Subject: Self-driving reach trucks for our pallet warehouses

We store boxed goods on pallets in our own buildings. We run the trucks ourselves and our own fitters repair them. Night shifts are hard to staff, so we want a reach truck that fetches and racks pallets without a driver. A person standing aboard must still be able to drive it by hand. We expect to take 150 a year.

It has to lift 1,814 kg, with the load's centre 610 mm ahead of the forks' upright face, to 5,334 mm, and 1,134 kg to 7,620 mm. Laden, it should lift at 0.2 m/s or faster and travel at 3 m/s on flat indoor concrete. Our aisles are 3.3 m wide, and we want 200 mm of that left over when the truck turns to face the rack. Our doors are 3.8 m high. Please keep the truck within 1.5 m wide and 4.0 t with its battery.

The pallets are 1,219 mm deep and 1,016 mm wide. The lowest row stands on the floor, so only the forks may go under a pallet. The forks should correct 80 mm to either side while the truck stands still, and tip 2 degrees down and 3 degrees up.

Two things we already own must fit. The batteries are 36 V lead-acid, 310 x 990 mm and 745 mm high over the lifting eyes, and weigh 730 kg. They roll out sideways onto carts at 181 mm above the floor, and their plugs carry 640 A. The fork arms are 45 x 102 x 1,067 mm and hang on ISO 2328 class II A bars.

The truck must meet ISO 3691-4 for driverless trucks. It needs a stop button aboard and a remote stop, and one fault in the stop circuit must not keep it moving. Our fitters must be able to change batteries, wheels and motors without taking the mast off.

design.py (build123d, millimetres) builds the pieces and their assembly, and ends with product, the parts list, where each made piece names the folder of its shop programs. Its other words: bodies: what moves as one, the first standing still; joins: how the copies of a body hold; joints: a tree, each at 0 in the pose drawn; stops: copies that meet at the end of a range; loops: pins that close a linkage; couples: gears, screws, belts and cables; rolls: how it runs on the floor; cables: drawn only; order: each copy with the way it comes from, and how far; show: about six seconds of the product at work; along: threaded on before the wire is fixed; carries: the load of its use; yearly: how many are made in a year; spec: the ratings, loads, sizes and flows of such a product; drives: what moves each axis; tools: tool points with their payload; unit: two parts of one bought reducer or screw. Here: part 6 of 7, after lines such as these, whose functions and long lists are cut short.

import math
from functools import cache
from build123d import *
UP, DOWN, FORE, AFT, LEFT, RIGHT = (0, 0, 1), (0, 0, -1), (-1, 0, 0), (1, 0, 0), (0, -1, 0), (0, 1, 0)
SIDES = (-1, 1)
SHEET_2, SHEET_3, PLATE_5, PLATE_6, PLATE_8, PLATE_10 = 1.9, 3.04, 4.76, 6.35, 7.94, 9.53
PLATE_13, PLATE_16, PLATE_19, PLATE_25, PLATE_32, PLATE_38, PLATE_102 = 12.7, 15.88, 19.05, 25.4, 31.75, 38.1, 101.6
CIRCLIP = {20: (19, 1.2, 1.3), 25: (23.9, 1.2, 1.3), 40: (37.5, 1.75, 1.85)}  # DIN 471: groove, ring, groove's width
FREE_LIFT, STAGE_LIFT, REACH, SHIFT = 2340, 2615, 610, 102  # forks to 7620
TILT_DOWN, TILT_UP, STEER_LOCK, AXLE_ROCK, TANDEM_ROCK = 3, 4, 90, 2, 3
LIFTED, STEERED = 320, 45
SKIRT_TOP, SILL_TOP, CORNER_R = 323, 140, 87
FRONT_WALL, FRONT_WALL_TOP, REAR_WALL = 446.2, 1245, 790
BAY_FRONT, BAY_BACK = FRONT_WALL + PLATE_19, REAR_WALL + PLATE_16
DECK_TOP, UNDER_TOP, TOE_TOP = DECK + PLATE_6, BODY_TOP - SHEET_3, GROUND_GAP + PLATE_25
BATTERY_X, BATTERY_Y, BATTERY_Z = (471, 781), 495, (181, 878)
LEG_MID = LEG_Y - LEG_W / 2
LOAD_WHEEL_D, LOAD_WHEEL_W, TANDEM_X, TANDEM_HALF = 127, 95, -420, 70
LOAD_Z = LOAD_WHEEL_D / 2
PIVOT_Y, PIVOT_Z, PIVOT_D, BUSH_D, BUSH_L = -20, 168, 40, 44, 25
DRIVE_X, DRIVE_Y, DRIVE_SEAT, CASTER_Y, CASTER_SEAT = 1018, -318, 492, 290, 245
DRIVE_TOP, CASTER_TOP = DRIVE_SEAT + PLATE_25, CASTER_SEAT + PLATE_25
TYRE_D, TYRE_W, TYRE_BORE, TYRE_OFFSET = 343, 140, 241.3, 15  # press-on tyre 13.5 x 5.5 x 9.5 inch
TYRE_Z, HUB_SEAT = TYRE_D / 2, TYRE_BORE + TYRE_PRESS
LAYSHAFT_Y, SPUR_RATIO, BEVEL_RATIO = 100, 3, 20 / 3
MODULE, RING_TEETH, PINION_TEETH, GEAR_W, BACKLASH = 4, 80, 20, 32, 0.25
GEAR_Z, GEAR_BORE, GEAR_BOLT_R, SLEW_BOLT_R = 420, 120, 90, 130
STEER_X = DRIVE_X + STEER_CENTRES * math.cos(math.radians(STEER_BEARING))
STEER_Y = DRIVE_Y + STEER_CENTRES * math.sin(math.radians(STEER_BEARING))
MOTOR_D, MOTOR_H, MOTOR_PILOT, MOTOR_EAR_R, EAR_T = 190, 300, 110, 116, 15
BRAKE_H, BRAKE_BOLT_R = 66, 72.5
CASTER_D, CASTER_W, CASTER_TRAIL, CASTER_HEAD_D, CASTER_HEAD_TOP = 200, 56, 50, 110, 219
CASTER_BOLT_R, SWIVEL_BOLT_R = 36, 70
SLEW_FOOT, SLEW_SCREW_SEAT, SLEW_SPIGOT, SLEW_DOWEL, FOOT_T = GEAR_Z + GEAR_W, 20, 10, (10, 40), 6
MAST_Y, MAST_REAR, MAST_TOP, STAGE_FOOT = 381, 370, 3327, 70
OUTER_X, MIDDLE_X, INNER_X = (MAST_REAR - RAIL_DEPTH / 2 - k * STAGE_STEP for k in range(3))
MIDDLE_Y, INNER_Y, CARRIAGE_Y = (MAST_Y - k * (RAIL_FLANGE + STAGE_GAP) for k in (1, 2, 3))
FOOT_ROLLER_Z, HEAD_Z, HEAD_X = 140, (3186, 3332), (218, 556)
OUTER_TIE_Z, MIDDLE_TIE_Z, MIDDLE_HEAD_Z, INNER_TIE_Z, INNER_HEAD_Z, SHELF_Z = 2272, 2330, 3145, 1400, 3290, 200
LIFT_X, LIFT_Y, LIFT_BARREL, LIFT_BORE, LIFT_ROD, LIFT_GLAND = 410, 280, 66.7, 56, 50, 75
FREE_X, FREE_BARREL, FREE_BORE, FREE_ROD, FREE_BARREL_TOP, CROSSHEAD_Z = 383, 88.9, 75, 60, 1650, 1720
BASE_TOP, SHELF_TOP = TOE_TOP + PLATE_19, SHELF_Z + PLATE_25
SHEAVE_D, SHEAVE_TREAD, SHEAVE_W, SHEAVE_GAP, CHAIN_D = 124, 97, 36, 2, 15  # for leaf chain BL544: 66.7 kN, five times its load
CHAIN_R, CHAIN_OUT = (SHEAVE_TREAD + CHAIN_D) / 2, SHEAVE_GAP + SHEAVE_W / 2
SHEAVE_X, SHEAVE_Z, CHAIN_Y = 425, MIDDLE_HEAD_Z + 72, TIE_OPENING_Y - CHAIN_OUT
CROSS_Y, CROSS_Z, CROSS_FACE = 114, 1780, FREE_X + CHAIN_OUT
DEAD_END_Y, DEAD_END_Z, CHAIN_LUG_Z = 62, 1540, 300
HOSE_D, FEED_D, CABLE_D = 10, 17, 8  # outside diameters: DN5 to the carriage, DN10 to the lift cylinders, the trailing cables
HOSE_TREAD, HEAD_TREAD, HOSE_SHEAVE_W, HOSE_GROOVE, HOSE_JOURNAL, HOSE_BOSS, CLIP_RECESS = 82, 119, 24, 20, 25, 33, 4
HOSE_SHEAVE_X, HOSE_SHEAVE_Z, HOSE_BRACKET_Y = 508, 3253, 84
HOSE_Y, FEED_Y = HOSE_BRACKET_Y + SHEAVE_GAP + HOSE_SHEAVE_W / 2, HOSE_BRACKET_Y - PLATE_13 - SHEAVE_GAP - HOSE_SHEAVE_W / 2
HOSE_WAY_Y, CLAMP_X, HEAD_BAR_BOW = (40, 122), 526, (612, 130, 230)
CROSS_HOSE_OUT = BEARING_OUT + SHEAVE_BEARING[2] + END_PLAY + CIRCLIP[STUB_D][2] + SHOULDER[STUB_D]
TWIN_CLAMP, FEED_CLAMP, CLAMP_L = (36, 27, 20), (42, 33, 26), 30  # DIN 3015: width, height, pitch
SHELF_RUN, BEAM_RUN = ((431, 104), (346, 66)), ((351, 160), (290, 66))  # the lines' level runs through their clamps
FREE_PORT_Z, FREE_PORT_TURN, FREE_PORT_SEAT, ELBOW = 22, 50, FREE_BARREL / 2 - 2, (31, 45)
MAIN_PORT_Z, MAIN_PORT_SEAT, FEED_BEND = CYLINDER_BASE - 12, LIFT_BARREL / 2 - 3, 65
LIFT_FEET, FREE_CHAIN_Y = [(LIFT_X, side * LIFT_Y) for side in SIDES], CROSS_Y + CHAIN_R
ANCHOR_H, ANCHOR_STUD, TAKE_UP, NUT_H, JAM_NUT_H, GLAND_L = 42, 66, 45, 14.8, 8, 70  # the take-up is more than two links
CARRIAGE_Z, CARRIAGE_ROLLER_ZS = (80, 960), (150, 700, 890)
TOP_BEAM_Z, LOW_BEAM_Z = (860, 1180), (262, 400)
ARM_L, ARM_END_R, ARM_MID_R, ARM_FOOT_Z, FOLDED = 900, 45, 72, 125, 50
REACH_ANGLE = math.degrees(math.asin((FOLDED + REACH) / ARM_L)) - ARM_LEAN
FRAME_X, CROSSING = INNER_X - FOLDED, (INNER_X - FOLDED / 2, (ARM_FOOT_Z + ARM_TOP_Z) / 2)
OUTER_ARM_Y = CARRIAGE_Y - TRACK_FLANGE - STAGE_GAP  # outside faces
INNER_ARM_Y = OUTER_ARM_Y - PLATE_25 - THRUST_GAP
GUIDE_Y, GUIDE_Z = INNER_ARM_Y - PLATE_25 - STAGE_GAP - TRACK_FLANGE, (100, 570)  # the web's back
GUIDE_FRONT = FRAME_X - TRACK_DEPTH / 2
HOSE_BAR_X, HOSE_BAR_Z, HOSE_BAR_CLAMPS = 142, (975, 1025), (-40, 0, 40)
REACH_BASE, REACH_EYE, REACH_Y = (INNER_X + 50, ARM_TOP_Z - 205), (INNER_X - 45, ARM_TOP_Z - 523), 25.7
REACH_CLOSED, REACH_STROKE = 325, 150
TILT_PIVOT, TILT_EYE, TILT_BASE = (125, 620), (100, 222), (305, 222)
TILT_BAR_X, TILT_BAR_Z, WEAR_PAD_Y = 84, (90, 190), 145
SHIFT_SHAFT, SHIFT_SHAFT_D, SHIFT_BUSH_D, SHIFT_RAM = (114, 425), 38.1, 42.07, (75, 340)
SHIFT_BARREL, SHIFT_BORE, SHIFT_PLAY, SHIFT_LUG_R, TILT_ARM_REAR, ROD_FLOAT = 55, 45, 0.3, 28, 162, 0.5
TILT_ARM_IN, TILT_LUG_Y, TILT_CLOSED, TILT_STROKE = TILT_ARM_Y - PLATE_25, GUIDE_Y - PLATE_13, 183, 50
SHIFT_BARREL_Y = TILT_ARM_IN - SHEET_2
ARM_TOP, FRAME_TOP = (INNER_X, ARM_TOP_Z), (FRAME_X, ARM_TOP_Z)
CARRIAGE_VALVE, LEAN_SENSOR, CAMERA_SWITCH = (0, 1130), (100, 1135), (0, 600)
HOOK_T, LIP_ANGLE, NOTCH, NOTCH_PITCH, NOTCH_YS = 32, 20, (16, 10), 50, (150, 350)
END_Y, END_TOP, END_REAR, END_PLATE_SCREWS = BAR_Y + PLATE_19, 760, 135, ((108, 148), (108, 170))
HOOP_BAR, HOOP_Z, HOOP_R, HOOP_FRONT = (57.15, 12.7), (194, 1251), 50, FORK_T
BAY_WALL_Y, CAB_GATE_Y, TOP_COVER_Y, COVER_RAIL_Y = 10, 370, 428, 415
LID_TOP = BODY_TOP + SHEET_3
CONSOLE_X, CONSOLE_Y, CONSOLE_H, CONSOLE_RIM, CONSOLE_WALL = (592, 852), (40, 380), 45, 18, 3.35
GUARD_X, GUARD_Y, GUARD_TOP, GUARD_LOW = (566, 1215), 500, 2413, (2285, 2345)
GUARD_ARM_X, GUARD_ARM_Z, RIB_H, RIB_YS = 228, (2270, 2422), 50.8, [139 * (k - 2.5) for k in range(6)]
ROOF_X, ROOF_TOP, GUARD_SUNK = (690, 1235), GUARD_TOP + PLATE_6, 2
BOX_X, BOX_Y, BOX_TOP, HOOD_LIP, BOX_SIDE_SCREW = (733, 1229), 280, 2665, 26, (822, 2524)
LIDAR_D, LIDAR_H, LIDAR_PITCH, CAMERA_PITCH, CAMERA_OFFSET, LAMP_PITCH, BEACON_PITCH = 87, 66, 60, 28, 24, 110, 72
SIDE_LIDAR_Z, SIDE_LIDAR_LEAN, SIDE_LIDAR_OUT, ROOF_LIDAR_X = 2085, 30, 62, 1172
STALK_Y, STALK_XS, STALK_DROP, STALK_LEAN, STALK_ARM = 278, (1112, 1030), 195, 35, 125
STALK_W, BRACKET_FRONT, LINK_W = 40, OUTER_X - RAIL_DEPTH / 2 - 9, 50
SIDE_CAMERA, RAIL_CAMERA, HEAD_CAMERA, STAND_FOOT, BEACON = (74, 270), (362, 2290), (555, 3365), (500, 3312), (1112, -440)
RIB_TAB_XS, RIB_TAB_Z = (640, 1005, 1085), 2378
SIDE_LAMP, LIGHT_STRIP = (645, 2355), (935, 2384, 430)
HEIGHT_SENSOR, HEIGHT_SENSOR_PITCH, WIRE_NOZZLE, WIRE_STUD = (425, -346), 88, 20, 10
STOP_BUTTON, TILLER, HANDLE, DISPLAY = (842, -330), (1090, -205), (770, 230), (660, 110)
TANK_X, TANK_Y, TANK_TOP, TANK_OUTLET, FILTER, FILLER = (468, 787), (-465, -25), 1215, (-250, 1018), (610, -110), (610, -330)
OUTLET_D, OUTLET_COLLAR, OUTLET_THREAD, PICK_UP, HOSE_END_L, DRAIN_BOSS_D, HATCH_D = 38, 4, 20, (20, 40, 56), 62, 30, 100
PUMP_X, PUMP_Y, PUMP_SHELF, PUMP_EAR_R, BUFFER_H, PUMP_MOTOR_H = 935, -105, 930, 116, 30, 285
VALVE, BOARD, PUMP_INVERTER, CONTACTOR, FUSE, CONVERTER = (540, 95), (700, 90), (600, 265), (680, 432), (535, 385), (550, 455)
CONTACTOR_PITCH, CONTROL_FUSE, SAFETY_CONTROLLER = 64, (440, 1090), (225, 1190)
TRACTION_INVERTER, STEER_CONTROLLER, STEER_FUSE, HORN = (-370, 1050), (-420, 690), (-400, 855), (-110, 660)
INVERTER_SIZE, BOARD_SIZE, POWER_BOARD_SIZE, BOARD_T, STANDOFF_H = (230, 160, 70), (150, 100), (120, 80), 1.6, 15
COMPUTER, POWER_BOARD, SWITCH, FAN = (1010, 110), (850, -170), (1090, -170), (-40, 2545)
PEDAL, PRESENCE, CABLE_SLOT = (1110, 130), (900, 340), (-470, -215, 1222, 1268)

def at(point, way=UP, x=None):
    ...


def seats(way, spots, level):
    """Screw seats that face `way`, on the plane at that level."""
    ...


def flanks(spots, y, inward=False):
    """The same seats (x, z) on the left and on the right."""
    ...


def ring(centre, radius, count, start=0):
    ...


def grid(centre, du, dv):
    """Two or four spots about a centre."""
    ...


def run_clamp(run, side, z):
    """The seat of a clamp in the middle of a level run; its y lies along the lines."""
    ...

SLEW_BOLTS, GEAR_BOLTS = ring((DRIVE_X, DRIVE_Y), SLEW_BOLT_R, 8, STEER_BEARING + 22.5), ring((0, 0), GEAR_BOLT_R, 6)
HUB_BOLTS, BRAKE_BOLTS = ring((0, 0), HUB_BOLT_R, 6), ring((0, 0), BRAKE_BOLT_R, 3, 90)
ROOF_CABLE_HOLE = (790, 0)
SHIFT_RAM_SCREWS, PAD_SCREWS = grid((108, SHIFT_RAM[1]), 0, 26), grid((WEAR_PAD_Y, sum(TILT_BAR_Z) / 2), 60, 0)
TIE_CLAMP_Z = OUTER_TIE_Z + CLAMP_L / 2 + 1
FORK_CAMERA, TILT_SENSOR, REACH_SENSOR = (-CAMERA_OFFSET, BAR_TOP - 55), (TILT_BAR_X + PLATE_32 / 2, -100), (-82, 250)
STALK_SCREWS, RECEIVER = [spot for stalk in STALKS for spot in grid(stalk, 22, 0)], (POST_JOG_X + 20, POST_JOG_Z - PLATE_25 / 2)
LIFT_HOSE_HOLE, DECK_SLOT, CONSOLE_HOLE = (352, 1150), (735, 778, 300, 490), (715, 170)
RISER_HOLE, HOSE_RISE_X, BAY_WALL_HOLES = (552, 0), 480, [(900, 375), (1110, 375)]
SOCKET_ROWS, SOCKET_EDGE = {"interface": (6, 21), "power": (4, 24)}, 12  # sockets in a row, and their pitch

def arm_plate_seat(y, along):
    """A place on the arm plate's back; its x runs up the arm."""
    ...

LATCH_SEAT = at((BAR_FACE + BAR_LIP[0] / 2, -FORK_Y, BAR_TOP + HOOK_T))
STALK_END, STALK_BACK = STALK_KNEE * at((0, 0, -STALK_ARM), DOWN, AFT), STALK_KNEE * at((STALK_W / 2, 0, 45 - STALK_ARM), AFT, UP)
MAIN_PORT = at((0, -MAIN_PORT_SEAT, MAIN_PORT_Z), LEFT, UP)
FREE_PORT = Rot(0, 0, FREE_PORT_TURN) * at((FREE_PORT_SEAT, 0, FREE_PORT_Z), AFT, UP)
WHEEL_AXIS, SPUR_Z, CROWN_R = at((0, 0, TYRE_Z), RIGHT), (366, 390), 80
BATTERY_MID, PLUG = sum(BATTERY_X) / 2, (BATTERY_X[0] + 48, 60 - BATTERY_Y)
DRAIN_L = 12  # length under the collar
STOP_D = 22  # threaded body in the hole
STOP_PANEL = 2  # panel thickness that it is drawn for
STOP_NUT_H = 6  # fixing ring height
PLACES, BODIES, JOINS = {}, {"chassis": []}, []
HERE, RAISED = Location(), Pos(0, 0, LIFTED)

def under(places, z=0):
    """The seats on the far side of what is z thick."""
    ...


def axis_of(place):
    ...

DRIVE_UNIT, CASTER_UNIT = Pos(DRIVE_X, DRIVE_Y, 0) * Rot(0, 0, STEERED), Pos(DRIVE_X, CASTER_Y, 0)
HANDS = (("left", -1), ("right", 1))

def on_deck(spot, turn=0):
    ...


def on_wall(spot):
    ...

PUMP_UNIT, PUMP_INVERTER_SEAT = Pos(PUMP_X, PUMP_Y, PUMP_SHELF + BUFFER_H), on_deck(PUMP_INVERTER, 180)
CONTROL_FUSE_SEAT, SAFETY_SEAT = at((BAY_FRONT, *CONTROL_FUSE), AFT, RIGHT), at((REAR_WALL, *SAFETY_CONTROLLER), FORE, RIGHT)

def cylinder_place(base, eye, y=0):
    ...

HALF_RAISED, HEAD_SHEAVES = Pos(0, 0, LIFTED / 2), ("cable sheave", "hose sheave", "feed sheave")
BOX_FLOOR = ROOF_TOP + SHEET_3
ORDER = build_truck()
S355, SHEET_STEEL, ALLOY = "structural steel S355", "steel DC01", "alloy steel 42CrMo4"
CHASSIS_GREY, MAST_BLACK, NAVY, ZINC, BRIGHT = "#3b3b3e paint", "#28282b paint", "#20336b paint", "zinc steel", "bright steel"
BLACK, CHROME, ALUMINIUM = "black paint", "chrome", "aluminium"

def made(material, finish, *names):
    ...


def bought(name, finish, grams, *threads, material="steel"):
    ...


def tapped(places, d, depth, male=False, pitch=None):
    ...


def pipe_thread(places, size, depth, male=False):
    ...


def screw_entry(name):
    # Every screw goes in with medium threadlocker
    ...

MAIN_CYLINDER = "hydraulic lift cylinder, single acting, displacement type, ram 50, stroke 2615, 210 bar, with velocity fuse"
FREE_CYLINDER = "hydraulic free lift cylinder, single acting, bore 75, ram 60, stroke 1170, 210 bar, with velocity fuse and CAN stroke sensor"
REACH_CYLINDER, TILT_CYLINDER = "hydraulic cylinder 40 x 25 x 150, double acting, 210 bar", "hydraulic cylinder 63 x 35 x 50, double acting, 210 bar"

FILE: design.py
SHIFT_CYLINDER = "hydraulic cylinder 45 x 25 x 204, through rod, with CAN stroke sensor, 210 bar"
GEARBOX, TRACTION_MOTOR = "spur and bevel wheel drive gearbox 20:1, 1400 N m", "AC traction motor 36 V 5.6 kW, 16 N m, 55 N m peak, with sensor bearing"
STEERING_MOTOR, BRAKE = "planetary gear motor 36 V 600 W, 65 N m, 160 N m peak, with absolute encoder", "spring-applied brake 60 N m, 24 V 50 W, bore 30"
SLEWING_RING, SWIVEL_RING = "four-point slewing ring bearing 120 x 290 x 40, sealed", "four-point slewing ring bearing 40 x 165 x 26, sealed"
PUMP, LIDAR, STOP = "hydraulic pump unit, AC motor 36 V 11 kW with gear pump 23 cm3", "3D lidar, 32 lines, 24 V 18 W", "emergency stop button 22 mm, 40 mm head, twist release, 2 NC"

PIECES = {
    **made(S355, CHASSIS_GREY, "Toe plate", "Front wall", "Battery floor", "Deck", "Cover rail", "Roller rail", "Rear wall", "Pivot lug", "Pivot boss", "Axle stop", "Cab floor", "Post foot", "Mast cheek",
           "Torque block", "Outrigger", "Gusset", "Box heel", "Box side", "Box nose", "Pallet guide", "Axle front", "Axle web", "Axle rear", "Caster plate", "Drive plate", "Caster head", "Caster stem"),
    **made("mild steel S235", CHASSIS_GREY, "Skirt", "Retainer", "Pump bracket", "Tank top", "Tank outlet", "Drain boss"),
    **made(SHEET_STEEL, CHASSIS_GREY, "Tank trough", "Tank end", "Tank baffle", "Bay wall", "Motor lid", "Top cover"),
    **made(SHEET_STEEL, NAVY, "Left cover", "Right cover", "Motor door", "Cab wall"),
    **made(SHEET_STEEL, MAST_BLACK, "Box base", "Box hood", "Mesh clip"),
    **made(S355, MAST_BLACK, "Base tie", "Outer rail", "Outer tie", "Tie gusset", "Head side", "Head bar", "Mount angle", "Mast pad", "Middle foot tie", "Middle rail", "Middle tie", "Middle head tie", "Rail lip",
           "Roller stub", "Sheave bracket", "Hose bracket", "Hose stub", "Twin stub", "Carriage stop", "Cylinder shelf", "Shelf rib", "Inner rail", "Inner tie", "Inner head tie", "Crosshead plate", "Crosshead cap", "Crosshead stub",
           "Top beam", "Carriage side", "Low beam", "Chain lug", "Pivot ear", "Cylinder lug", "Arm plate", "Inner arm", "Outer arm", "Arm tie", "Hose bar", "Frame beam", "Frame upright", "Frame guide",
           "Guide tie", "Tilt lug", "Tilt bar", "Tilt arm", "Keeper", "Fork bar", "Left end plate", "Right end plate", "Shift lug", "Fork stop", "Guard front", "Guard arm", "Guard rib", "Guard rear",
           "Guard side", "Roof plate", "Left post", "Right post", "Post link", "Post head"),
    **made("mild steel S235", MAST_BLACK, "Backrest hoop", "Backrest rail", "Backrest slat", "Lidar shelf", "Camera bracket", "Camera stand"),
    **made(S355, "#8d8364 zinc steel", "Rocker"),
    **made(SHEET_STEEL, ZINC, "Barrel shim"),
    **made("steel C45", ZINC, "Battery roller", "Wheel spacer", "Top stub", "Sheave stub", "Chain sheave"),
    **made(ALLOY, BRIGHT, "Rocker pivot", "Stub dowel", "Load axle", "Caster axle", "Axle pin", "Cylinder pin", "Flanged pin", "Crossing pin", "Tilt base pin", "Tilt rod pin", "Ring gear", "Steering pinion"),  # bar quenched and tempered
    **made(ALLOY, MAST_BLACK, "Rod lug"),
    **made("ductile iron", MAST_BLACK, "Wheel hub"),
    **made("hardened shaft steel", BRIGHT, "Shift shaft"),
    **made("phosphor bronze", "bronze", "Thrust washer"),
    **made("aluminium 6061-T6", BLACK, "Sensor stalk"),
    **made("acetal (POM)", "black plastic", "Hose sheave", "Head sheave"),
    **made("ABS", "black plastic", "Console"),
    **made("rubber", "black rubber", "Floor mat"),
    **made("FR4", "green", "Interface board", "Power board"),
    **{name: screw_entry(name) for name in PLACES if name.startswith("Bolt ") or " screw M" in name},
    **{f"Circlip {size}": bought(f"shaft circlip DIN 471 {size} x {t}, groove {groove} x {width}", "blackened spring steel", round(size**3 / 1e4 + 0.4, 1), material="spring steel") for size, (groove, t, width) in CIRCLIP.items()},
    "Anchor nut": {"bought": "ISO4032 M16"},
    "Jam nut": {"bought": "ISO4035 M16"},
    "Dowel pin": {"bought": "ISO2338 10x40"},
    "Split pin": {**bought("opened split pin ISO1234 4 x 25, in 16 mm pin, zinc-plated steel", ZINC, 2.9, material="mild steel"), "set": True},  # its legs are bent after fitting
    "Shim ring": bought("shim ring DIN 988 40 x 50 x 0.5", BRIGHT, 2.8),
    "Washer": {"bought": "ISO7089 M6"},
    "Clinch nut": {"bought": "CLINCH M6"},
    "Pilot pin": bought("self-clinching pilot pin 6 x 12", ZINC, 2.5),
    "Large washer": bought("large washer ISO 7093 M10", ZINC, 12),
    "Standoff": bought("male-female hexagon standoff M4 x 15 + 8, 7 across flats, brass", "brass", 5.41, tapped([Pos(0, 0, -1.05)], 4, 6.95, True), tapped([Pos(0, 0, STANDOFF_H)], 4, 8), material="brass"),
    "Parallel key": bought("parallel key DIN6885 A 8 x 7 x 25, steel C45", BRIGHT, 10.24),
    "Wheel bearing outer": {"bought": "BEARING 6205"},
    "Wheel bearing inner": {"bought": "BEARING 6205"},
    "Roller bearing": {"bought": "BEARING 6002"},
    "Sheave bearing": bought("double row ball bearing 3208-2RS, 40 x 80 x 30.2", BRIGHT, 590),
    "Pivot bush": bought("wrapped composite bush 40 x 44 x 25", "bronze", 50),
    "Rocker bush": bought("wrapped composite bush 25 x 28 x 8", "bronze", 7),
    "Wear pad": bought("self-lubricating bronze wear plate with graphite plugs, 3 x 4 x 1/4 inch", "bronze", 380, material="bronze"),
    "Shift bush": bought("wrapped composite bush 1.5 x 1.656 x 1 inch", "bronze", 47),
    "Mast roller": bought("sealed mast roller bearing 40 x 120 x 34", BRIGHT, 2400),
    "Top roller": bought("sealed mast roller bearing 40 x 87 x 34", BRIGHT, 1100),
    "Arm roller": bought("sealed mast roller bearing 40 x 75.6 x 34", BRIGHT, 760),
    "Chain anchor": bought("anchor bolt M16 for leaf chain BL544", "blackened steel", 190, tapped([HERE], 16, ANCHOR_STUD, True)),
    "Chain adjuster": bought("long anchor bolt M16 for leaf chain BL544", "blackened steel", 260, tapped([HERE], 16, ANCHOR_STUD + TAKE_UP, True)),
    **{f"Twin clamp {d}": bought(f"twin hose clamp DIN 3015-3 for two lines of {d} mm, with cover plate", "black plastic", 40, material="PP") for d in (CABLE_D, HOSE_D)},
    "Feed clamp": bought("hose clamp DIN 3015-1 for 17 mm, with cover plate", "black plastic", 55, material="PP"),
    "Port elbow": bought("swivel elbow G3/8 for hose DN10, 250 bar", ZINC, 160, pipe_thread([HERE], "3/8", 12, True)),
    "Hose end": bought("crimped hose end G3/4 with bonded seal, for suction hose DN19", ZINC, 290, pipe_thread([HERE], "3/4", 16, True)),
    "Drain plug": bought("screw plug DIN 908 G3/8 with sealing ring", ZINC, 22, pipe_thread([Pos(0, 0, -2)], "3/8", DRAIN_L - 2, True)),
    "Fork": bought("forged fork arm ISO 2330, class II A, 102 x 45 x 1067, 1250 kg at 600", MAST_BLACK, 51000, tapped([LATCH_SEAT], 16, HOOK_T)),
    "Fork latch": bought("fork locking pin M16, sprung, pin 14", ZINC, 110, tapped([HERE], 16, 20, True)),
    "Rubber buffer": bought("rubber buffer mount 40 x 30 M8, stud 10 mm and tapped hole", "black rubber", 85, tapped([HERE], 8, 10, True), tapped([Pos(0, 0, BUFFER_H)], 8, 8)),
    "Load wheel": bought("polyurethane load wheel 127 x 95 on a steel core, for bearings 6205", "#4a4038 plastic", 4600),
    "Caster wheel": bought("polyurethane wheel 200 x 56 on an iron core, for bearings 6205", "#4a4038 plastic", 6500),
    "Drive tyre": bought("polyurethane press-on tyre 13.5 x 5.5 x 9.5 inch on a steel band", "#d9cd84 plastic", 12500),  # its band is sold 0.25 undersize, which adds to the press
    "Main barrel": bought(MAIN_CYLINDER, MAST_BLACK, 24200, tapped(under([HERE]), 20, 28), pipe_thread([MAIN_PORT], "3/8", 14)),
    "Main ram": bought(MAIN_CYLINDER, CHROME, 28000, tapped([Pos(0, 0, MIDDLE_HEAD_Z - BASE_TOP)], 16, 32)),
    "Free barrel": bought(FREE_CYLINDER, MAST_BLACK, 24400, tapped(under([HERE]), 20, 28), pipe_thread([FREE_PORT], "3/8", 14)),
    "Free ram": bought(FREE_CYLINDER, CHROME, 19000, tapped([Pos(0, 0, CROSSHEAD_Z - SHELF_TOP)], 16, 32)),
    "Reach barrel": bought(REACH_CYLINDER, MAST_BLACK, 2300),
    "Reach rod": bought(REACH_CYLINDER, CHROME, 1470),
    "Tilt barrel": bought(TILT_CYLINDER, MAST_BLACK, 2500),
    "Tilt rod": bought(TILT_CYLINDER, CHROME, 1440),
    "Shift barrel": bought(SHIFT_CYLINDER, MAST_BLACK, 4500, tapped(flanks(SHIFT_RAM_SCREWS, SHIFT_BARREL_Y), 8, 18)),
    "Shift rod": bought(SHIFT_CYLINDER, CHROME, 3200),
    "Slewing ring outer": bought(SLEWING_RING, BRIGHT, 7700, tapped(seats(UP, [(x - DRIVE_X, y - DRIVE_Y) for x, y in SLEW_BOLTS], DRIVE_SEAT), 10, 20)),
    "Slewing ring inner": bought(SLEWING_RING, BRIGHT, 7400),
    "Swivel ring outer": bought(SWIVEL_RING, BRIGHT, 2050, tapped(seats(UP, ring((0, 0), SWIVEL_BOLT_R, 4, 45), CASTER_SEAT), 10, 20)),
    "Swivel ring inner": bought(SWIVEL_RING, BRIGHT, 1260),
    "Gearbox housing": bought(GEARBOX, BLACK, 24000, tapped(seats(UP, GEAR_BOLTS, GEAR_Z), 10, 21), material="cast iron"),
    "Gearbox input": bought(GEARBOX, BRIGHT, 800),
    "Gearbox layshaft": bought(GEARBOX, BRIGHT, 4200),

    "Gearbox output": bought(GEARBOX, BRIGHT, 8800, tapped(seats(LEFT, [(x, z + TYRE_Z) for x, z in HUB_BOLTS], TYRE_OFFSET), 12, 20)),
    "Traction stator": bought(TRACTION_MOTOR, BLACK, 30000, tapped(seats(UP, BRAKE_BOLTS, MOTOR_H), 8, 18)),
    "Traction rotor": bought(TRACTION_MOTOR, BRIGHT, 14000),
    "Brake body": bought(BRAKE, ZINC, 6900),
    "Brake disc": bought(BRAKE, BLACK, 580),
    "Steering motor": bought(STEERING_MOTOR, BLACK, 6500),
    "Steering shaft": bought(STEERING_MOTOR, BRIGHT, 780, tapped([at((0, 0, GEAR_Z - DRIVE_TOP + 0.5), DOWN)], 10, 24)),
    "Pump motor": bought(PUMP, BLACK, 48000),
    "Gear pump": bought(PUMP, ALUMINIUM, 5000, material="aluminium"),
    "Return filter": bought("tank-top return filter 100 l/min, 25 um", ALUMINIUM, 1300, material="aluminium"),
    "Filler cap": bought("filler breather with strainer and dipstick", ZINC, 250),
    "Lift valve": bought("hydraulic valve block: proportional lift and lower, selector for the carriage, relief 175 bar, pressure sensor 4-20 mA, coils 24 V 20 W", ZINC, 6500),
    "Carriage valve": bought("hydraulic valve block for reach, tilt and sideshift, with holding valves and CAN driver, 24 V 40 W", ALUMINIUM, 2400, material="aluminium"),  # with the junction box of the carriage's CAN sensors
    "Inverter": bought("AC motor inverter 36 V, 650 A peak, CAN", "dark grey plastic", 3400, material="aluminium"),
    "Steering controller": bought("steering motor controller 36 V, 70 A peak, CAN", "dark grey plastic", 800, material="aluminium"),
    "Contactor": bought("pair of DC contactors in series, 48 V 600 A, with mirror contacts, two coils 24 V 6 W", "black plastic", 1900, material="copper and plastic"),
    "Fuse holder": bought("ANL fuse 600 A 80 V in its holder", "black plastic", 200, material="copper and plastic"),
    "Steering fuse": bought("bolt-down fuse 60 A 58 V in its holder", "black plastic", 50, material="copper and plastic"),
    "Control fuse": bought("bolt-down fuse 30 A 58 V in its holder", "black plastic", 50, material="copper and plastic"),
    "Safety controller": bought("mobile safety controller, two channels with test pulses, PL d, 24 V 5 W, CAN", "yellow plastic", 600, material="aluminium"),
    "Converter": bought("DC-DC converter 36 V to 24 V, 25 A, fused, with enable input", ALUMINIUM, 1100, material="aluminium"),
    "Horn": bought("horn 24 V 30 W", BLACK, 300),
    "Foot switch": bought("foot switch, two channels, 24 V", BLACK, 700),
    "Battery": bought("lead-acid traction battery 18-125-11, 36 V 625 Ah, in its steel tray", "#2b2827 paint", 730000, material="lead"),
    "Battery plug": bought("battery connector 640 A for 120 mm2, both halves", "red plastic", 900, material="PC"),
    "Tiller": bought("steering tiller with angle sensor, 24 V, CAN", "black plastic", 700, material="PA6"),
    "Control handle": bought("multi-function control handle, 24 V, CAN", "black plastic", 600, tapped(seats(DOWN, grid((0, 0), 0, 56), 0), 6, 10), material="PA6"),
    "Display": bought("operator display with key switch, 24 V 5 W, CAN", "light grey plastic", 450, tapped(seats(DOWN, grid((0, 0), 0, 50), 0), 6, 10), material="PC"),
    "Grommet": bought("slit grommet for a 34 mm hole in 3 mm sheet", "black rubber", 4, material="rubber EPDM"),
    "Cover plug": bought("blind grommet for a 100 mm hole in 3 mm sheet", "black rubber", 35, material="rubber EPDM"),
    "Roof grommet": bought("open grommet for a 66 mm hole in 6 mm plate", "black rubber", 11, material="rubber EPDM"),
    "Stop body": bought(STOP, "black plastic", 14, tapped([Pos(0, 0, -0.5)], STOP_D, 12.5, True, 1.5), material="PA6"),
    "Stop head": bought(STOP, "red plastic", 14, material="PA6"),
    "Stop nut": bought(STOP, "grey plastic", 4, tapped([Pos(0, 0, -STOP_PANEL)], STOP_D, STOP_NUT_H, False, 1.5), material="PA6"),
    "Stop contacts": bought(STOP, "grey plastic", 28, material="PA6"),
    "Computer": bought("fanless vehicle computer 24 V 150 W", ALUMINIUM, 6000, material="aluminium"),
    "Network switch": bought("Ethernet switch, 16 ports with PoE, 24 V 120 W", BLACK, 900),
    "Fan": bought("axial fan 120 x 25, 24 V 4 W", "black plastic", 170, tapped(seats(DOWN, grid((0, 0), 105, 105), 0), 4, 25), material="PBT-GF30"),
    "Lidar body": bought(LIDAR, "#d8d9db paint", 400, tapped(seats(DOWN, grid((0, 0), LIDAR_PITCH, 0), 0), 6, 14), material="aluminium"),
    "Lidar window": bought(LIDAR, "black plastic", 40, material="PC"),
    "Depth camera": bought("3D camera, PoE 4 W", "#d8d9db paint", 130, material="aluminium"),
    "Colour camera": bought("colour camera, PoE 3 W", "dark grey paint", 90, material="aluminium"),
    "Camera switch": bought("Ethernet switch IP67, fed by PoE, with three PoE ports, 3 W", BLACK, 280, material="aluminium"),
    "Height sensor": bought("draw-wire encoder, 3 m, 24 V 2 W, CAN", "#d8d9db paint", 350, material="aluminium"),
    "Wire stud": bought("end stud M4 of a draw wire", BRIGHT, 3, tapped([HERE], 4, 8, True)),
    "Inclinometer": bought("inclinometer 24 V 0.5 W, CAN", "black plastic", 40, material="PA6"),
    "Stop receiver": bought("remote emergency stop receiver, two channels, 24 V 2 W", "yellow plastic", 110, material="PC"),
    "Side lamp": bought("LED red zone lamp 24 V 12 W", "#c8302c plastic", 420, material="aluminium"),
    "Light strip": bought("LED status strip, blue, 24 V 6 W", "#8fa6ff plastic", 110, material="PC"),
    "Beacon": bought("LED beacon, amber, 24 V 6 W", "#f08a1c plastic", 180, material="PC"),
    "Spot lamp": bought("LED spot lamp 24 V 10 W", "#9c1f28 paint", 450, material="aluminium"),
    "Mesh": bought("welded wire mesh 50 x 50 x 4, cut to size", MAST_BLACK, 2500, material="mild steel S235"),
    "Pallet": {**bought("block pallet 48 x 40 inch", "pine", 22000, material="pine"), "prop": True},
    "Bin": {**bought("bulk bin 48 x 40 inch", "white plastic", 25000, material="HDPE"), "prop": True},
    "Carton": {**bought("pallet carton 48 x 40 inch with its goods", "#b98d5f card", 60000, material="card"), "prop": True},
}



CHAIN, HOSE, PLUS, WIRE, PHASE, TEAL = "blackened steel", "black rubber", "red rubber", "black rubber", "orange rubber", "#2a9d8f rubber"


def line(d, finish, *way, bend=0):
    """A line through the corners, bent at each; a corner's fourth number is its own radius. A name in the list hands the corners after it to that body."""
    corners, body = [], "chassis"
    for item in way:
        body, corners = (item, corners) if isinstance(item, str) else (body, [*corners, (body, Vector(item[:3]), (*item[3:], bend or 3.2 * d)[0])])
    runs = [(b[1] - a[1]).normalized() for a, b in zip(corners, corners[1:])]
    through = [(*corners[0][:2], runs[0])]
    for (body, corner, radius), before, after in zip(corners[1:], runs, runs[1:]):
        back = radius * math.tan(math.radians(before.get_angle(after)) / 2)
        through += [(body, corner - before * back, before), (body, corner + after * back, after)]
    through.append((*corners[-1][:2], runs[-1]))
    apart = [point for k, point in enumerate(through) if not k or (point[1] - through[k - 1][1]).length > 0.5]
    return {"d": d, "finish": finish, "through": [[body, tuple(point), tuple(run)] for body, point, run in apart]}


def arch(start, end, z):
    return start, (*start[:2], z), (*end[:2], z), end


def up(*points):
    """Points of the carriage, which is drawn with its forks down."""
    return [(x, y, z + LIFTED) for x, y, z in points]


def spot(place, *point):
    return tuple((place * Pos(*point)).position)


def socket(board, number):
    """The middle of a board's socket: they stand in two rows along its long edges."""
    centre, size, z = (BOARD, BOARD_SIZE, DECK_TOP) if board == "interface" else (POWER_BOARD, POWER_BOARD_SIZE, BOX_FLOOR)
    count, pitch = SOCKET_ROWS[board]
    row, column = divmod(number - 1, count)
    return centre[0] + pitch * (column - (count - 1) / 2), centre[1] + (size[1] / 2 - SOCKET_EDGE) * (1 - 2 * row), z + STANDOFF_H + BOARD_T


def chains(side):
    y, top, cross = side * CHAIN_Y, SHEAVE_Z + CHAIN_R, CROSS_Z + LIFTED / 2 + CHAIN_R
    rear, front, dead, live = SHEAVE_X + CHAIN_R, SHEAVE_X - CHAIN_R, side * (CROSS_Y - CHAIN_R), side * FREE_CHAIN_Y
    return [line(CHAIN_D, CHAIN, (rear, y, OUTER_TIE_Z + PLATE_25 + TAKE_UP + ANCHOR_H), "middle stage", (rear, y, top), (front, y, top), "inner stage", (front, y, SHELF_TOP + ANCHOR_H), bend=CHAIN_R),
            line(CHAIN_D, CHAIN, "inner stage", (FREE_X, dead, DEAD_END_Z + TAKE_UP + ANCHOR_H), "crosshead", (FREE_X, dead, cross), (FREE_X, live, cross),
                 "carriage", *up((FREE_X, live, CHAIN_LUG_Z + PLATE_32 + ANCHOR_H)), bend=CHAIN_R)]


def over_the_head(d, x, clamp_y, y):
    """From a clamp on the outer tie over a sheave on the middle stage."""
    r, low = (HEAD_TREAD + d) / 2, HOSE_SHEAVE_Z - 40
    rear, front, top = HOSE_SHEAVE_X + r, HOSE_SHEAVE_X - r, HOSE_SHEAVE_Z + r
    return [(x, clamp_y, TIE_CLAMP_Z + CLAMP_L), "middle stage", (rear, y, low), (rear, y, top, r), (front, y, top, r), (front, y, low), "inner stage"]


def through_clamp(run, side, lane, z):
    """The two corners of a level run; lane 1 is the outer one."""
    aside = Plane(run_clamp(run, side, z)).x_dir * (-lane * TWIN_CLAMP[2] / 2)
    return [(*(Vector(x, side * y, z + TWIN_CLAMP[1] / 2) + aside), 3.1 * HOSE_D) for x, y in run]


def at_the_tie(side, lane):
    return CLAMP_X + TWIN_CLAMP[1] / 2, side * (HOSE_Y + lane * TWIN_CLAMP[2] / 2)


def mast_way(d, side, lane):
    """Reeved like the chains, so that it stays taut: over the head, clamped to the shelf, over the crosshead, clamped to the carriage and up inside it."""
    x, r, axle = CROSS_FACE - CROSS_HOSE_OUT - HOSE_SHEAVE_W / 2 - lane * d / 2, (HOSE_TREAD + d) / 2, CROSS_Z + LIFTED / 2
    near, far, beam = side * (CROSS_Y - r), side * (CROSS_Y + r), through_clamp(BEAM_RUN, side, lane, LOW_BEAM_Z[1] + LIFTED)
    return [*over_the_head(d, *at_the_tie(side, lane), side * (HOSE_Y + lane * d / 2)), *through_clamp(SHELF_RUN, side, lane, SHELF_TOP),
            "crosshead", (x, near, axle - 30), (x, near, axle + r, r), (x, far, axle + r, r), (x, far, axle - 30), "carriage", *beam, *up((*beam[1][:2], TOP_BEAM_Z[0] - 20))]


def to_carriage_valve(side, lane):
    return up(*[(290 - 6 * lane, side * 48, z) for z in (950, CARRIAGE_VALVE[1] - 35)])


def before_the_mesh(port, x, y):
    """From the lift valve up the mast's side of the mesh, and through its top to a clamp."""
    return [(*port, VALVE_TOP), (*port, 1140), (HOSE_RISE_X, y, 1215), (HOSE_RISE_X, y, 2165), (x, y, 2235)]


def reach_hoses(hand, side):
    barrel, y, valve = RAISED * cylinder_place(REACH_BASE, REACH_EYE, side * REACH_Y), side * REACH_Y, CARRIAGE_VALVE[1] - 35
    return [line(8, HOSE, "carriage", *up((270, y, valve), (262, y, 900)), f"{hand} reach barrel", spot(barrel, 58, 0, 40), spot(barrel, 25, 0, 45)),
            line(8, HOSE, "carriage", *up((274, 1.5 * y, valve), (274, 2.3 * y, 900)), f"{hand} reach barrel", spot(barrel, 0, 58 * side, 120), spot(barrel, 0, 58 * side, 215), spot(barrel, 0, 25 * side, 225))]


def over_the_arms(y, start=None):
    """From the carriage in a loop that lets the pantograph out, through a clamp on the hose bar, and down before the arm tie."""
    x, top = HOSE_BAR_X - TWIN_CLAMP[1] / 2, 1465
    return ["carriage", *up(start or (284, y, CARRIAGE_VALVE[1] + 35), (284, y, top)), "fork frame", *up((170, y, top), (170, y, 1200), (x, y, HOSE_BAR_Z[1] + 35), (x, y, 748))]


def behind_the_frame(y, lane, drop, body, *end):
    x = GUIDE_FRONT + 10
    return line(CABLE_D, HOSE, *over_the_arms(y), *up((x, lane, 700), (x, lane, drop)), body, *up(*end))


def mast_lines():
    """Two hoses and a supply cable to the carriage valve, the free lift's hose, and Ethernet from the roof to the camera switch."""
    feed_x, elbow, (switch_x, switch_top) = CLAMP_X + FEED_CLAMP[1] / 2, PLACES["Port elbow"][0], (GUIDE_FRONT - PLATE_38 - 15, CAMERA_SWITCH[1] + 30)
    mast, supply, data, clamp = socket("interface", 9), at_the_tie(-1, -1), at_the_tie(-1, 1), run_clamp(SHELF_RUN, -1, SHELF_TOP)
    riser, outlet = (RISER_HOLE[0] + 6, -5), spot(elbow, ELBOW[1], 0, ELBOW[0])
    return [*[line(HOSE_D, HOSE, *before_the_mesh(port, *at_the_tie(1, lane)), *mast_way(HOSE_D, 1, lane), *to_carriage_valve(1, lane)) for lane, port in ((-1, (VALVE[0] - 42, VALVE[1])), (1, (VALVE[0], VALVE[1] + 38)))],
            line(FEED_D, HOSE, *before_the_mesh((VALVE[0], VALVE[1] - 38), feed_x, FEED_Y), *over_the_head(FEED_D, feed_x, FEED_Y, FEED_Y), outlet, bend=FEED_BEND),
            line(CABLE_D, WIRE, mast, (*mast[:2], 1180), (*riser, 1180), (*riser, LID_TOP + 80), (*supply, 2200), *mast_way(CABLE_D, -1, -1), *to_carriage_valve(-1, -1)),
            line(CABLE_D, WIRE, *roof_way(port(11), 17), (600, data[1], 2215), (*data, 2215), *mast_way(CABLE_D, -1, 1), *up((284, -62, 940)), *over_the_arms(-50, (284, -62, 1200)),
                 *up((switch_x, -30, 700), (switch_x, -30, switch_top))),
            line(5, WIRE, "inner stage", (FREE_X + 8, -43.7, SHELF_TOP + 20), spot(clamp, TWIN_CLAMP[0] / 2, 0, 20)),  # the stroke sensor's T-piece in the supply cable
            line(1, BRIGHT, (*HEIGHT_SENSOR, OUTER_TIE_Z + WIRE_NOZZLE), "middle stage", (*HEIGHT_SENSOR, MIDDLE_TIE_Z - WIRE_STUD))]


def front_end_lines():
    (x, z), r, switch_x, (_, switch_z) = SHIFT_RAM, SHIFT_BARREL / 2, GUIDE_FRONT - PLATE_38 - 15, CAMERA_SWITCH
    plate, face, camera_z = END_Y + 4, END_Y + HOOP_BAR[1] + 11, SIDE_CAMERA[1]
    round_the_plate = [(68, 385, 700), (124, 385, 700), (124, plate, 695), (108, plate, 520), (108, plate, 375), (106, face, 325), (28, face, camera_z + 40), (28, face, camera_z), (SIDE_CAMERA[0] - 24, face, camera_z)]
    return [behind_the_frame(-10, -20, 330, "tilt barrel", (190, -20, 300), (190, -20, TILT_EYE[1] + 32)),
            behind_the_frame(10, 20, 330, "tilt barrel", (262, 20, 300), (262, 20, TILT_EYE[1] + 32)),
            *[behind_the_frame(y, y, z, "tilt frame", (x + r, y, z)) for y in (-30, 30, 50)],  # the sideshift's two hoses, and its stroke sensor's lead
            line(5, WIRE, "tilt frame", *up((x, TILT_SENSOR[1], z - r), (x, TILT_SENSOR[1], 285), (*TILT_SENSOR, 240), (*TILT_SENSOR, TILT_BAR_Z[1] + 16))),
            *[line(5, TEAL, "fork frame", *up((switch_x, 50 * side, switch_z), (switch_x, 90 * side, switch_z)), "fork carriage", *up((68, 150 * side, 700), *[(u, v * side, w) for u, v, w in round_the_plate])) for side in SIDES],
            line(5, TEAL, "fork frame", *up((switch_x, 0, switch_z - 30), (switch_x, 0, 535)), "fork carriage", *up((34, 0, 535), (34, 0, FORK_CAMERA[1] + 18))),
            line(5, WIRE, "carriage", *up((296, 54, 1150), (296, LEAN_SENSOR[0] - 14, 1150))),
            line(5, WIRE, "carriage", *up((268, -50, CARRIAGE_VALVE[1] - 35), (262, -58, 930)), "inner arms", spot(RAISED * arm_plate_seat(*REACH_SENSOR), 70, 0, 8), spot(RAISED * arm_plate_seat(*REACH_SENSOR), 28, 0, 8))]


PUMP_POSTS = [spot(PUMP_INVERTER_SEAT, 40 * k, 50, INVERTER_SIZE[2]) for k in range(-2, 3)]
TRACTION_POSTS = [spot(on_wall(TRACTION_INVERTER), 40 * k, 50, INVERTER_SIZE[2]) for k in range(-2, 3)]
PUMP_SOCKET, TRACTION_SOCKET = (spot(place, 0, -50, INVERTER_SIZE[2]) for place in (PUMP_INVERTER_SEAT, on_wall(TRACTION_INVERTER)))
FUSE_POSTS, CONVERTER_POSTS, CONTROL_POSTS = ([spot(seat, side * x, 0, z) for side in SIDES] for seat, x, z in ((on_deck(FUSE), 31, 44), (on_deck(CONVERTER), 40, 62), (CONTROL_FUSE_SEAT, 15, 38)))
CONTACTOR_POSTS = [spot(on_deck(CONTACTOR), 18, -side * CONTACTOR_PITCH / 2, 110) for side in SIDES]
VALVE_TOP, SLOT_Z, UNDER_RIBS, SWITCH_TOP = DECK_TOP + 80, CABLE_SLOT[3] - 6, GUARD_TOP - RIB_H - 16, BOX_FLOOR + 45


def aft(start, y, x, z=SLOT_Z, lane=None):
    """From the deck, along a lane behind the filter and the filler, and through the rear wall's slot, as far as x."""
    return start, (*start[:2], z), *([(lane, 0, z)] if lane else []), (lane or start[0], y, z), (x, y, z)


def battery_leads(finish, side, post, z):
    (x, y), low, slot = PLUG, BATTERY_Z[1] + 26, (sum(DECK_SLOT[:2]) / 2 + 10 * side, 405 - 35 * side)
    return [line(20, finish, (x + 42, y + 15 * side, low - 2), (BATTERY_MID + 70, y + 15 * side, BATTERY_Z[1] + 12)),
            line(20, finish, (x + 11 * side, y + 60, low), (x + 11 * side, y + 150, low + 8), (slot[0], 200, low + 8), (*slot, low + 8), (*slot, z), (*post[:2], z), post)]


def roof_way(start, k):
    """Down through the roof's cable hole, each cable in its own place."""
    x, y = ring(ROOF_CABLE_HOLE, 12 + 11 * (k % 2), 20)[k]
    return start, (*start[:2], 2540), (x, y, 2540), (x, y, UNDER_RIBS)


def from_roof(d, start, k, *way):
    return line(d, WIRE, *roof_way(start, k), *way)


def port(k):
    return SWITCH[0] - 60 + 17 * (k % 8), SWITCH[1] + 18 - 36 * (k // 8), SWITCH_TOP


def roof_wiring():
    below, wall, rail_camera_y = GUARD_ARM_Z[0] - 20, MAST_Y + PLATE_19 + 8, RAIL_CAMERA[0] + 60
    camera, lidar = (PLACES["Sensor stalk"][k] * seat for k, seat in enumerate((STALK_END, STALK_BACK)))
    data = [[(600, 430 * side, below), (380, 441 * side, 2120), (OUTER_X + LIDAR_D / 2, 441 * side, 2068)] for side in SIDES]
    data += [[(600, (wall + 12) * side, below), (378, wall * side, below), (378, wall * side, STAND_FOOT[1]), (455, (wall + 8) * side, STAND_FOOT[1]),
              (505, (wall + 8) * side, HEAD_CAMERA[1]), (HEAD_CAMERA[0] - 22, (wall + 8) * side, HEAD_CAMERA[1])] for side in SIDES]
    data += [[(720, 230 * side, UNDER_RIBS), (690, 230 * side, RIB_TAB_Z), (RIB_TAB_XS[0] + 22, 230 * side, RIB_TAB_Z)] for side in SIDES]
    data += [[(600, rail_camera_y, below), (MAST_REAR, rail_camera_y, below), (OUTER_X, rail_camera_y, RAIL_CAMERA[1]), (BRACKET_FRONT, rail_camera_y, RAIL_CAMERA[1])],
             [(1060, -STALK_Y, 2220), spot(camera, -60, 0, 11), spot(camera, -24, 0, 11)], [(1075, 200, 2230), spot(lidar, 0, 80, 11), spot(lidar, 0, LIDAR_D / 2, 11)]]
    lamps = [[(x, 420 * side, UNDER_RIBS), (x, 455 * side, z), (x, GUARD_Y * side, z)] for side in SIDES for x, z in (SIDE_LAMP, (LIGHT_STRIP[0] - LIGHT_STRIP[2] / 2 + 30, LIGHT_STRIP[1]))]
    lamps += [[(x - 70, -y - 45, UNDER_RIBS), (x - 17, -y - 45, RIB_TAB_Z - 45)] for x, y in zip(RIB_TAB_XS[1:], RIB_YS[4:])]
    return [*[from_roof(5, port(k), k, *way) for k, way in enumerate(data)], *[from_roof(5, socket("power", 5 + k // 2), 9 + k, *way) for k, way in enumerate(lamps)],
            from_roof(5, socket("power", 8), 15, (1000, BEACON[1], UNDER_RIBS), (*BEACON, UNDER_RIBS), (*BEACON, ROOF_TOP)),
            from_roof(5, socket("power", 4), 16, (600, HEIGHT_SENSOR[1], OUTER_TIE_Z - 42), (HEIGHT_SENSOR[0] + 35, HEIGHT_SENSOR[1], OUTER_TIE_Z - 42)),
            from_roof(12, socket("power", 1), 18, (562, 0, below - 40), (RISER_HOLE[0] - 6, 0, LID_TOP + 60), (RISER_HOLE[0] - 6, 0, 1160), (*socket("interface", 8)[:2], 1160), socket("interface", 8)),
            line(7, WIRE, *arch(socket("power", 2), (COMPUTER[0] - 128, COMPUTER[1] - 50, BOX_FLOOR + 90), 2580)), line(6, WIRE, *arch(socket("power", 3), port(9), 2520)),
            line(6, WIRE, *arch(port(10), (COMPUTER[0] + 128, COMPUTER[1] - 50, BOX_FLOOR + 90), 2580)), line(5, WIRE, port(15), (*port(15)[:2], 2560), (ROOF_LIDAR_X, 0, 2560), (ROOF_LIDAR_X, 0, BOX_TOP)),
            line(4, WIRE, socket("power", 3), (*socket("power", 3)[:2], 2500), (BOX_X[0] + SHEET_2 + 25, FAN[0] - 52, 2500))]


def stop_wiring():
    """Each device has its own cable, with both channels, to the safety controller."""
    (y, z), x, front = SAFETY_CONTROLLER, REAR_WALL - 25, REAR_WALL - 45
    top, riser = (lambda k: (x - 7 * k, y - 50 + 20 * k, z + 45)), (RISER_HOLE[0] + 6, 5)
    lines = [line(6, WIRE, *aft(top(2), STOP_BUTTON[1], STOP_BUTTON[0] - 10)),
             line(6, WIRE, (RECEIVER[0], 425, RECEIVER[1] + 18), (RECEIVER[0], 425, UNDER_RIBS), (950, 425, UNDER_RIBS), (740, 50, UNDER_RIBS), (572, 14, 2210), (*riser, LID_TOP + 80), (*riser, z + 10), (690, y - 20, z + 10), (front, y - 20, z + 10))]
    for k, ((hole_x, hole_z), (_, switch_y)) in enumerate(zip(BAY_WALL_HOLES, (PRESENCE, PEDAL))):
        drop = 822 + 16 * k
        lines.append(line(6, WIRE, *aft(top(k), -226, drop), (drop, -226, 760), (880, -200, 570), (880, -30, 570), (hole_x, -30, hole_z), (hole_x, BAY_WALL_Y + 20, hole_z), (hole_x + 20, switch_y - 55, SKIRT_TOP + 12)))
    for k, (coil_x, coil_y) in enumerate(grid(CONTACTOR, 0, CONTACTOR_PITCH)):
        lines.append(line(6, WIRE, (front, y + 40 + 15 * k, z - 15), (coil_x, y + 40 + 15 * k, z - 15), (coil_x, coil_y - 18, z - 15 + 8 * k), (coil_x, coil_y - 18, DECK_TOP + 96)))
    return lines + [line(6, WIRE, *arch(socket("interface", 4 + k), (x, y - 20 - 25 * k, z - 45), 1110)) for k in range(2)]


def body_wiring():
    board, controller = (lambda number: socket("interface", number)), (BAY_BACK + 24, STEER_CONTROLLER[0])
    motor, (steer_y, steer_z), (socket_x, socket_y, socket_z) = PLACES["Traction stator"][0], STEER_CONTROLLER, TRACTION_SOCKET
    sensor, control_z = spot(on_deck(VALVE, 90), 25, -72, 60), CONTROL_FUSE[1]
    lines = [*battery_leads(PLUS, -1, FUSE_POSTS[0], 1185), *battery_leads(WIRE, 1, PUMP_POSTS[4], 1130),
             line(20, PLUS, *arch(FUSE_POSTS[1], CONTACTOR_POSTS[0], 1150)), line(20, PLUS, *arch(CONTACTOR_POSTS[1], PUMP_POSTS[3], 1155)),
             line(5, PLUS, FUSE_POSTS[1], (*FUSE_POSTS[1][:2], control_z), (530, *CONTROL_POSTS[0][1:]), CONTROL_POSTS[0]), line(5, PLUS, CONTROL_POSTS[1], (*CONVERTER_POSTS[1][:2], control_z), CONVERTER_POSTS[1]),
             line(5, WIRE, *arch(PUMP_POSTS[4], CONVERTER_POSTS[0], 1065)), line(8, WIRE, *arch((*CONVERTER, DECK_TOP + 48), board(1), 1125)), line(5, WIRE, *arch(board(2), PUMP_SOCKET, 1085)),
             *[line(5, WIRE, *arch(board(6), (*coil, VALVE_TOP + 45), 1120 + 6 * k)) for k, coil in enumerate(grid(VALVE, 52, 48)[1:])],
             line(5, WIRE, sensor, (sensor[0] + 28, *sensor[1:]), (*board(7)[:2], sensor[2]), board(7))]
    for k, finish, y in ((3, PLUS, -394), (4, WIRE, -372)):
        post, x = TRACTION_POSTS[k], 1060 - 25 * k
        lines.append(line(20, finish, *aft(PUMP_POSTS[k], y, x, SLOT_Z - 6, 624 + 22 * k), (x, *post[1:]), post))
    (plus, minus), (fuse_out, fuse_in), drop = TRACTION_POSTS[3:], (spot(on_wall(STEER_FUSE), 15 * side, 0, 38) for side in SIDES), TRACTION_POSTS[0][0] + 24
    lines += [line(6, PLUS, plus, (drop, plus[1] - 30, plus[2]), (drop, plus[1] - 30, 930), (drop, *fuse_in[1:]), fuse_in),
              line(6, PLUS, fuse_out, (880, *fuse_out[1:]), (880, fuse_out[1], 795), (controller[0], fuse_out[1], 795), (controller[0], fuse_out[1], steer_z + 66)),
              line(6, WIRE, minus, (drop, minus[1] - 40, minus[2]), (drop, minus[1] - 40, 850), (controller[0], steer_y - 20, 820), (controller[0], steer_y - 20, steer_z + 66)),
              line(4, WIRE, (CONVERTER[0], CONVERTER[1] - 20, DECK_TOP + 48), (CONVERTER[0], CONVERTER[1] - 20, 1170), (*CONSOLE_HOLE, 1170), (*CONSOLE_HOLE, LID_TOP + 20), (*DISPLAY, LID_TOP + 20), (*DISPLAY, LID_TOP + CONSOLE_H))]
    for k in range(3):
        x, y, box, post = PUMP_X + 20 * (k - 1), -275 - 17 * k, spot(motor, -MOTOR_D / 2 - 16, 25 * (k - 1), 235), TRACTION_POSTS[k]
        lines += [line(16, PHASE, *aft(PUMP_POSTS[k], y, 825, CABLE_SLOT[2] + 9, 708 - 18 * k), (x, y, 1160), (x, PUMP_Y - MOTOR_D / 2 - 20, 1160)), line(16, PHASE, post, (*box[:2], post[2]), "rear axle", box)]
    for unit in (HANDLE, DISPLAY):
        lines.append(line(5, WIRE, board(3), (*board(3)[:2], 1200), (*CONSOLE_HOLE, 1230), (*CONSOLE_HOLE, LID_TOP + 20), (*unit, LID_TOP + 20), (*unit, LID_TOP + CONSOLE_H)))
    return lines + [
        line(6, WIRE, *aft(board(10), -270, 985), "rear axle", (985, -270, DRIVE_TOP + MOTOR_H + BRAKE_H)),
        line(5, WIRE, *aft(board(11), -222, 830, SLOT_Z - 8), (830, -222, HORN[1]), (830, HORN[0] - 45, HORN[1])),
        line(5, WIRE, *aft(board(12), -260, 1020), (1045, -260, 1210), (*TILLER, 1210), (*TILLER, LID_TOP - 45)),
        line(5, WIRE, *aft(board(12), -356, 905), (905, socket_y, socket_z + 12), (socket_x, socket_y, socket_z + 12)),
        line(5, WIRE, TRACTION_SOCKET, (DRIVE_X - 89, socket_y, socket_z), "rear axle", (DRIVE_X - 89, socket_y, DRIVE_TOP + MOTOR_H)),
        line(5, WIRE, (socket_x, socket_y, socket_z - 12), (900, socket_y, socket_z - 12), (880, steer_y + 30, steer_z + 30), (BAY_BACK + 42, steer_y + 30, steer_z + 30)),
        line(10, PHASE, (controller[0], steer_y + 48, 650), (880, -300, 650), "rear axle", (880, STEER_Y, 650), (STEER_X - 38, STEER_Y, 650)),
        line(5, WIRE, (controller[0], steer_y + 48, 730), (880, -300, 740), "rear axle", (880, -190, 740), (1060, -190, 772), (STEER_X - 25, STEER_Y - 15, 772))]


def oil_hoses():
    # Every hose ends in a crimped fitting that screws into its port
    port_y, port_z, pump_z, pump_top = LIFT_Y - LIFT_BARREL / 2 - 12, BASE_TOP + MAIN_PORT_Z, PUMP_SHELF + BUFFER_H - 95, sum(CABLE_SLOT[2:]) / 2
    inlet, (hole_y, hole_z) = spot(PLACES["Port elbow"][1], ELBOW[1], 0, ELBOW[0]), LIFT_HOSE_HOLE
    return [line(26, HOSE, spot(PLACES["Hose end"][0], 0, 0, HOSE_END_L), (PUMP_X - 5, *TANK_OUTLET), (PUMP_X, TANK_OUTLET[0] + 5, pump_z), (PUMP_X, PUMP_Y - 56, pump_z), bend=78.5),
            line(19, HOSE, (PUMP_X + 56, PUMP_Y, pump_z), (1075, PUMP_Y, pump_z), (1075, -244, 1060), (1000, -244, pump_top), (728, -244, pump_top), (728, -70, pump_top), (650, 10, pump_top), (650, 10, 1030), (VALVE[0] + 50, 60, 1030)),
            line(19, HOSE, (*VALVE, VALVE_TOP), (*VALVE, pump_top), (FILTER[0] - 13, FILTER[1] + 38, pump_top)),
            line(FEED_D, HOSE, (510, VALVE[1] + 46, 1035), (465, 195, 1035), (605, hole_y, 1185), (LIFT_X, hole_y, hole_z - 8), inlet, bend=FEED_BEND),
            line(FEED_D, HOSE, (LIFT_X, -port_y, port_z), (LIFT_X + 18, 60 - port_y, port_z), (LIFT_X + 18, port_y - 60, port_z), (LIFT_X, port_y, port_z), bend=FEED_BEND)]


# Supply rails
# 36 V 600 A, battery through its 640 A plug, the 600 A fuse and the two contactors, 120 mm2: pump inverter, traction inverter (which
#   reads its motor's sensor bearing), and through the 60 A fuse the steering controller (6 mm2, 45 A peak, with the encoder). At rated
#   power the two motors draw 555 A; the inverters share a limit of 550 A over CAN.
# 24 V 25 A, converter, fed through the 30 A fuse (6 mm2) and switched by the display's key, to the interface board: horn, pressure
#   sensor, safety controller; with CAN to the inverters, the tiller, the handle and the display; by the mast cable (5 A) to the free
#   lift's stroke sensor and the carriage valve, which feeds the inclinometers and the sideshift's stroke sensor; by the riser to the
#   power board.
# 24 V 7.5 A, safety controller: it reads both channels of the stop button, the stop receiver and the foot switches, and the contactors'
#   mirror contacts. Each channel drives one contactor's coil; both in series feed the brake and the lift valve's coils.
# 24 V 15 A, power board: computer, fan, lamps, beacon, height sensor, and the network switch, which feeds the lidars, the fixed cameras
#   and, by the Ethernet cable over the mast, the camera switch and its three fork cameras.
CABLES = [
    *chains(-1), *chains(1), *oil_hoses(), *reach_hoses("left", -1), *reach_hoses("right", 1),
    *mast_lines(), *front_end_lines(), *body_wiring(), *stop_wiring(), *roof_wiring(),
]


def hinge(name, on, moves, point, axis, span=None, **words):
    return {"name": name, "type": "hinge", "on": on, "moves": moves, "at": tuple(point), "axis": tuple(axis), **({"range": span} if span else {}), **words}


def slide(name, on, moves, point, axis, span):
    return {**hinge(name, on, moves, point, axis, span), "type": "slide"}


def spinner(body, on, copy):
    """A wheel or sheave that turns freely about its own z."""
    name, number = copy.rsplit("-", 1)
    place = PLACES[name][int(number) - 1]
    return hinge(body, on, body, place.position, axis_of(place))


def raised(spot, y=0):
    return spot[0], y, spot[1] + LIFTED


def cylinder_joints(name, on, base, eye, y, closed, stroke):
    out, place = math.dist(base, eye) - closed, RAISED * cylinder_place(base, eye, y)
    return [hinge(f"{name} swing", on, f"{name} barrel", raised(base, y), RIGHT),
            slide(f"{name} stroke", f"{name} barrel", f"{name} rod", (place * Pos(0, 0, closed / 2)).position, axis_of(place), [-out, stroke - out])]


def pin_loop(first, second, spot, y, **words):
    return {"between": [first, second], "at": raised(spot, y), "axis": RIGHT, **words}

JOINTS = [
    hinge("axle rock", "chassis", "rear axle", (REAR_WALL, PIVOT_Y, PIVOT_Z), AFT, [-AXLE_ROCK, AXLE_ROCK], holds_by="load"),
    hinge("steering", "rear axle", "drive unit", (DRIVE_X, DRIVE_Y, SLEW_FOOT + 20), UP, [-STEER_LOCK - STEERED, STEER_LOCK - STEERED]),  # limited by its controller: no cable turns with it
    hinge("steering rotor", "rear axle", "steering rotor", (STEER_X, STEER_Y, DRIVE_TOP), UP),
    hinge("traction", "drive unit", "drive wheel", (DRIVE_X, DRIVE_Y, TYRE_Z), axis_of(DRIVE_UNIT * WHEEL_AXIS)),
    hinge("layshaft", "drive unit", "layshaft", (DRIVE_UNIT * Pos(0, LAYSHAFT_Y, SPUR_Z[0])).position, UP),
    hinge("traction rotor", "drive unit", "traction rotor", (DRIVE_X, DRIVE_Y, GEAR_Z), UP),
    hinge("caster", "rear axle", "caster", (DRIVE_X, CASTER_Y, CASTER_HEAD_TOP + 13), UP),
    *[hinge(f"{hand} tandem", "chassis", f"{hand} tandem", (TANDEM_X, side * LEG_MID, LOAD_Z), RIGHT, [-TANDEM_ROCK, TANDEM_ROCK], holds_by="load") for hand, side in HANDS],
    *[spinner(f"{hand} {end} wheel", f"{hand} tandem", f"Load wheel-{2 * k + n + 1}") for k, (hand, _) in enumerate(HANDS) for n, end in enumerate(("front", "rear"))],
    *[spinner(f"{hand} caster wheel", "caster", f"Caster wheel-{k + 1}") for k, (hand, _) in enumerate(HANDS)],
    slide("main lift", "chassis", "middle stage", (OUTER_X, 0, FOOT_ROLLER_Z), UP, [0, STAGE_LIFT]),
    slide("inner stage", "middle stage", "inner stage", (MIDDLE_X, 0, FOOT_ROLLER_Z), UP, [0, STAGE_LIFT]),
    slide("free lift", "inner stage", "carriage", raised((INNER_X, CARRIAGE_ROLLER_ZS[1])), UP, [-LIFTED, FREE_LIFT - LIFTED]),
    slide("crosshead", "inner stage", "crosshead", (FREE_X, 0, FREE_BARREL_TOP), UP, [-LIFTED / 2, (FREE_LIFT - LIFTED) / 2]),
    *[spinner(f"{hand} {kind}", on, f"{piece}-{first + k}") for k, (hand, _) in enumerate(HANDS) for kind, on, piece, first in (
        ("free sheave", "crosshead", "Chain sheave", 1), ("main sheave", "middle stage", "Chain sheave", 3), ("free hose sheave", "crosshead", "Hose sheave", 1))],
    *[spinner(body, "middle stage", f"Head sheave-{k + 1}") for k, body in enumerate(HEAD_SHEAVES)],
    hinge("reach", "carriage", "inner arms", raised(ARM_TOP), RIGHT, [0, REACH_ANGLE]),  # 610 mm at the forks
    hinge("crossing", "inner arms", "outer arms", raised(CROSSING, -INNER_ARM_Y), RIGHT),
    hinge("frame pivot", "outer arms", "fork frame", raised(FRAME_TOP, -OUTER_ARM_Y), RIGHT),
    *[joint for hand, side in HANDS for joint in cylinder_joints(f"{hand} reach", "carriage", REACH_BASE, REACH_EYE, side * REACH_Y, REACH_CLOSED, REACH_STROKE)],
    hinge("tilt", "fork frame", "tilt frame", raised(TILT_PIVOT), RIGHT, [-TILT_DOWN, TILT_UP]),
    *cylinder_joints("tilt", "fork frame", TILT_BASE, TILT_EYE, 0, TILT_CLOSED, TILT_STROKE),
    slide("sideshift", "tilt frame", "fork carriage", raised(SHIFT_SHAFT), RIGHT, [-SHIFT, SHIFT]),
]

product = {
    "name": "Autonomous reach truck",
    "yearly": 150,
    "pieces": PIECES,
    "bodies": BODIES,
    "joins": JOINS,
    "joints": JOINTS,
    "loops": [
        pin_loop("carriage", "outer arms", (INNER_X, ARM_FOOT_Z), 20 - CARRIAGE_Y, type="slot", along=UP),
        pin_loop("fork frame", "inner arms", (FRAME_X, ARM_FOOT_Z), -GUIDE_Y - 30, type="slot", along=UP),
        *[pin_loop(f"{hand} reach rod", "inner arms", REACH_EYE, side * REACH_Y) for hand, side in HANDS],
        pin_loop("tilt rod", "tilt frame", TILT_EYE, 0),
    ],
    "couples": [
        {"follows": "steering rotor", "drive": "steering", "ratio": -RING_TEETH / PINION_TEETH, "between": ["Steering pinion-1", "Ring gear-1"]},
        {"follows": "layshaft", "drive": "traction", "ratio": BEVEL_RATIO, "between": ["Gearbox layshaft-1", "Gearbox output-1"], "unit": True},
        {"follows": "traction rotor", "drive": "layshaft", "ratio": -SPUR_RATIO, "between": ["Gearbox input-1", "Gearbox layshaft-1"], "unit": True},
        {"follows": "inner stage", "drive": "main lift", "ratio": 1, "cable": True},  # the main chains
        {"follows": "crosshead", "drive": "free lift", "ratio": 0.5, "cable": True},  # the free lift chains
    ],
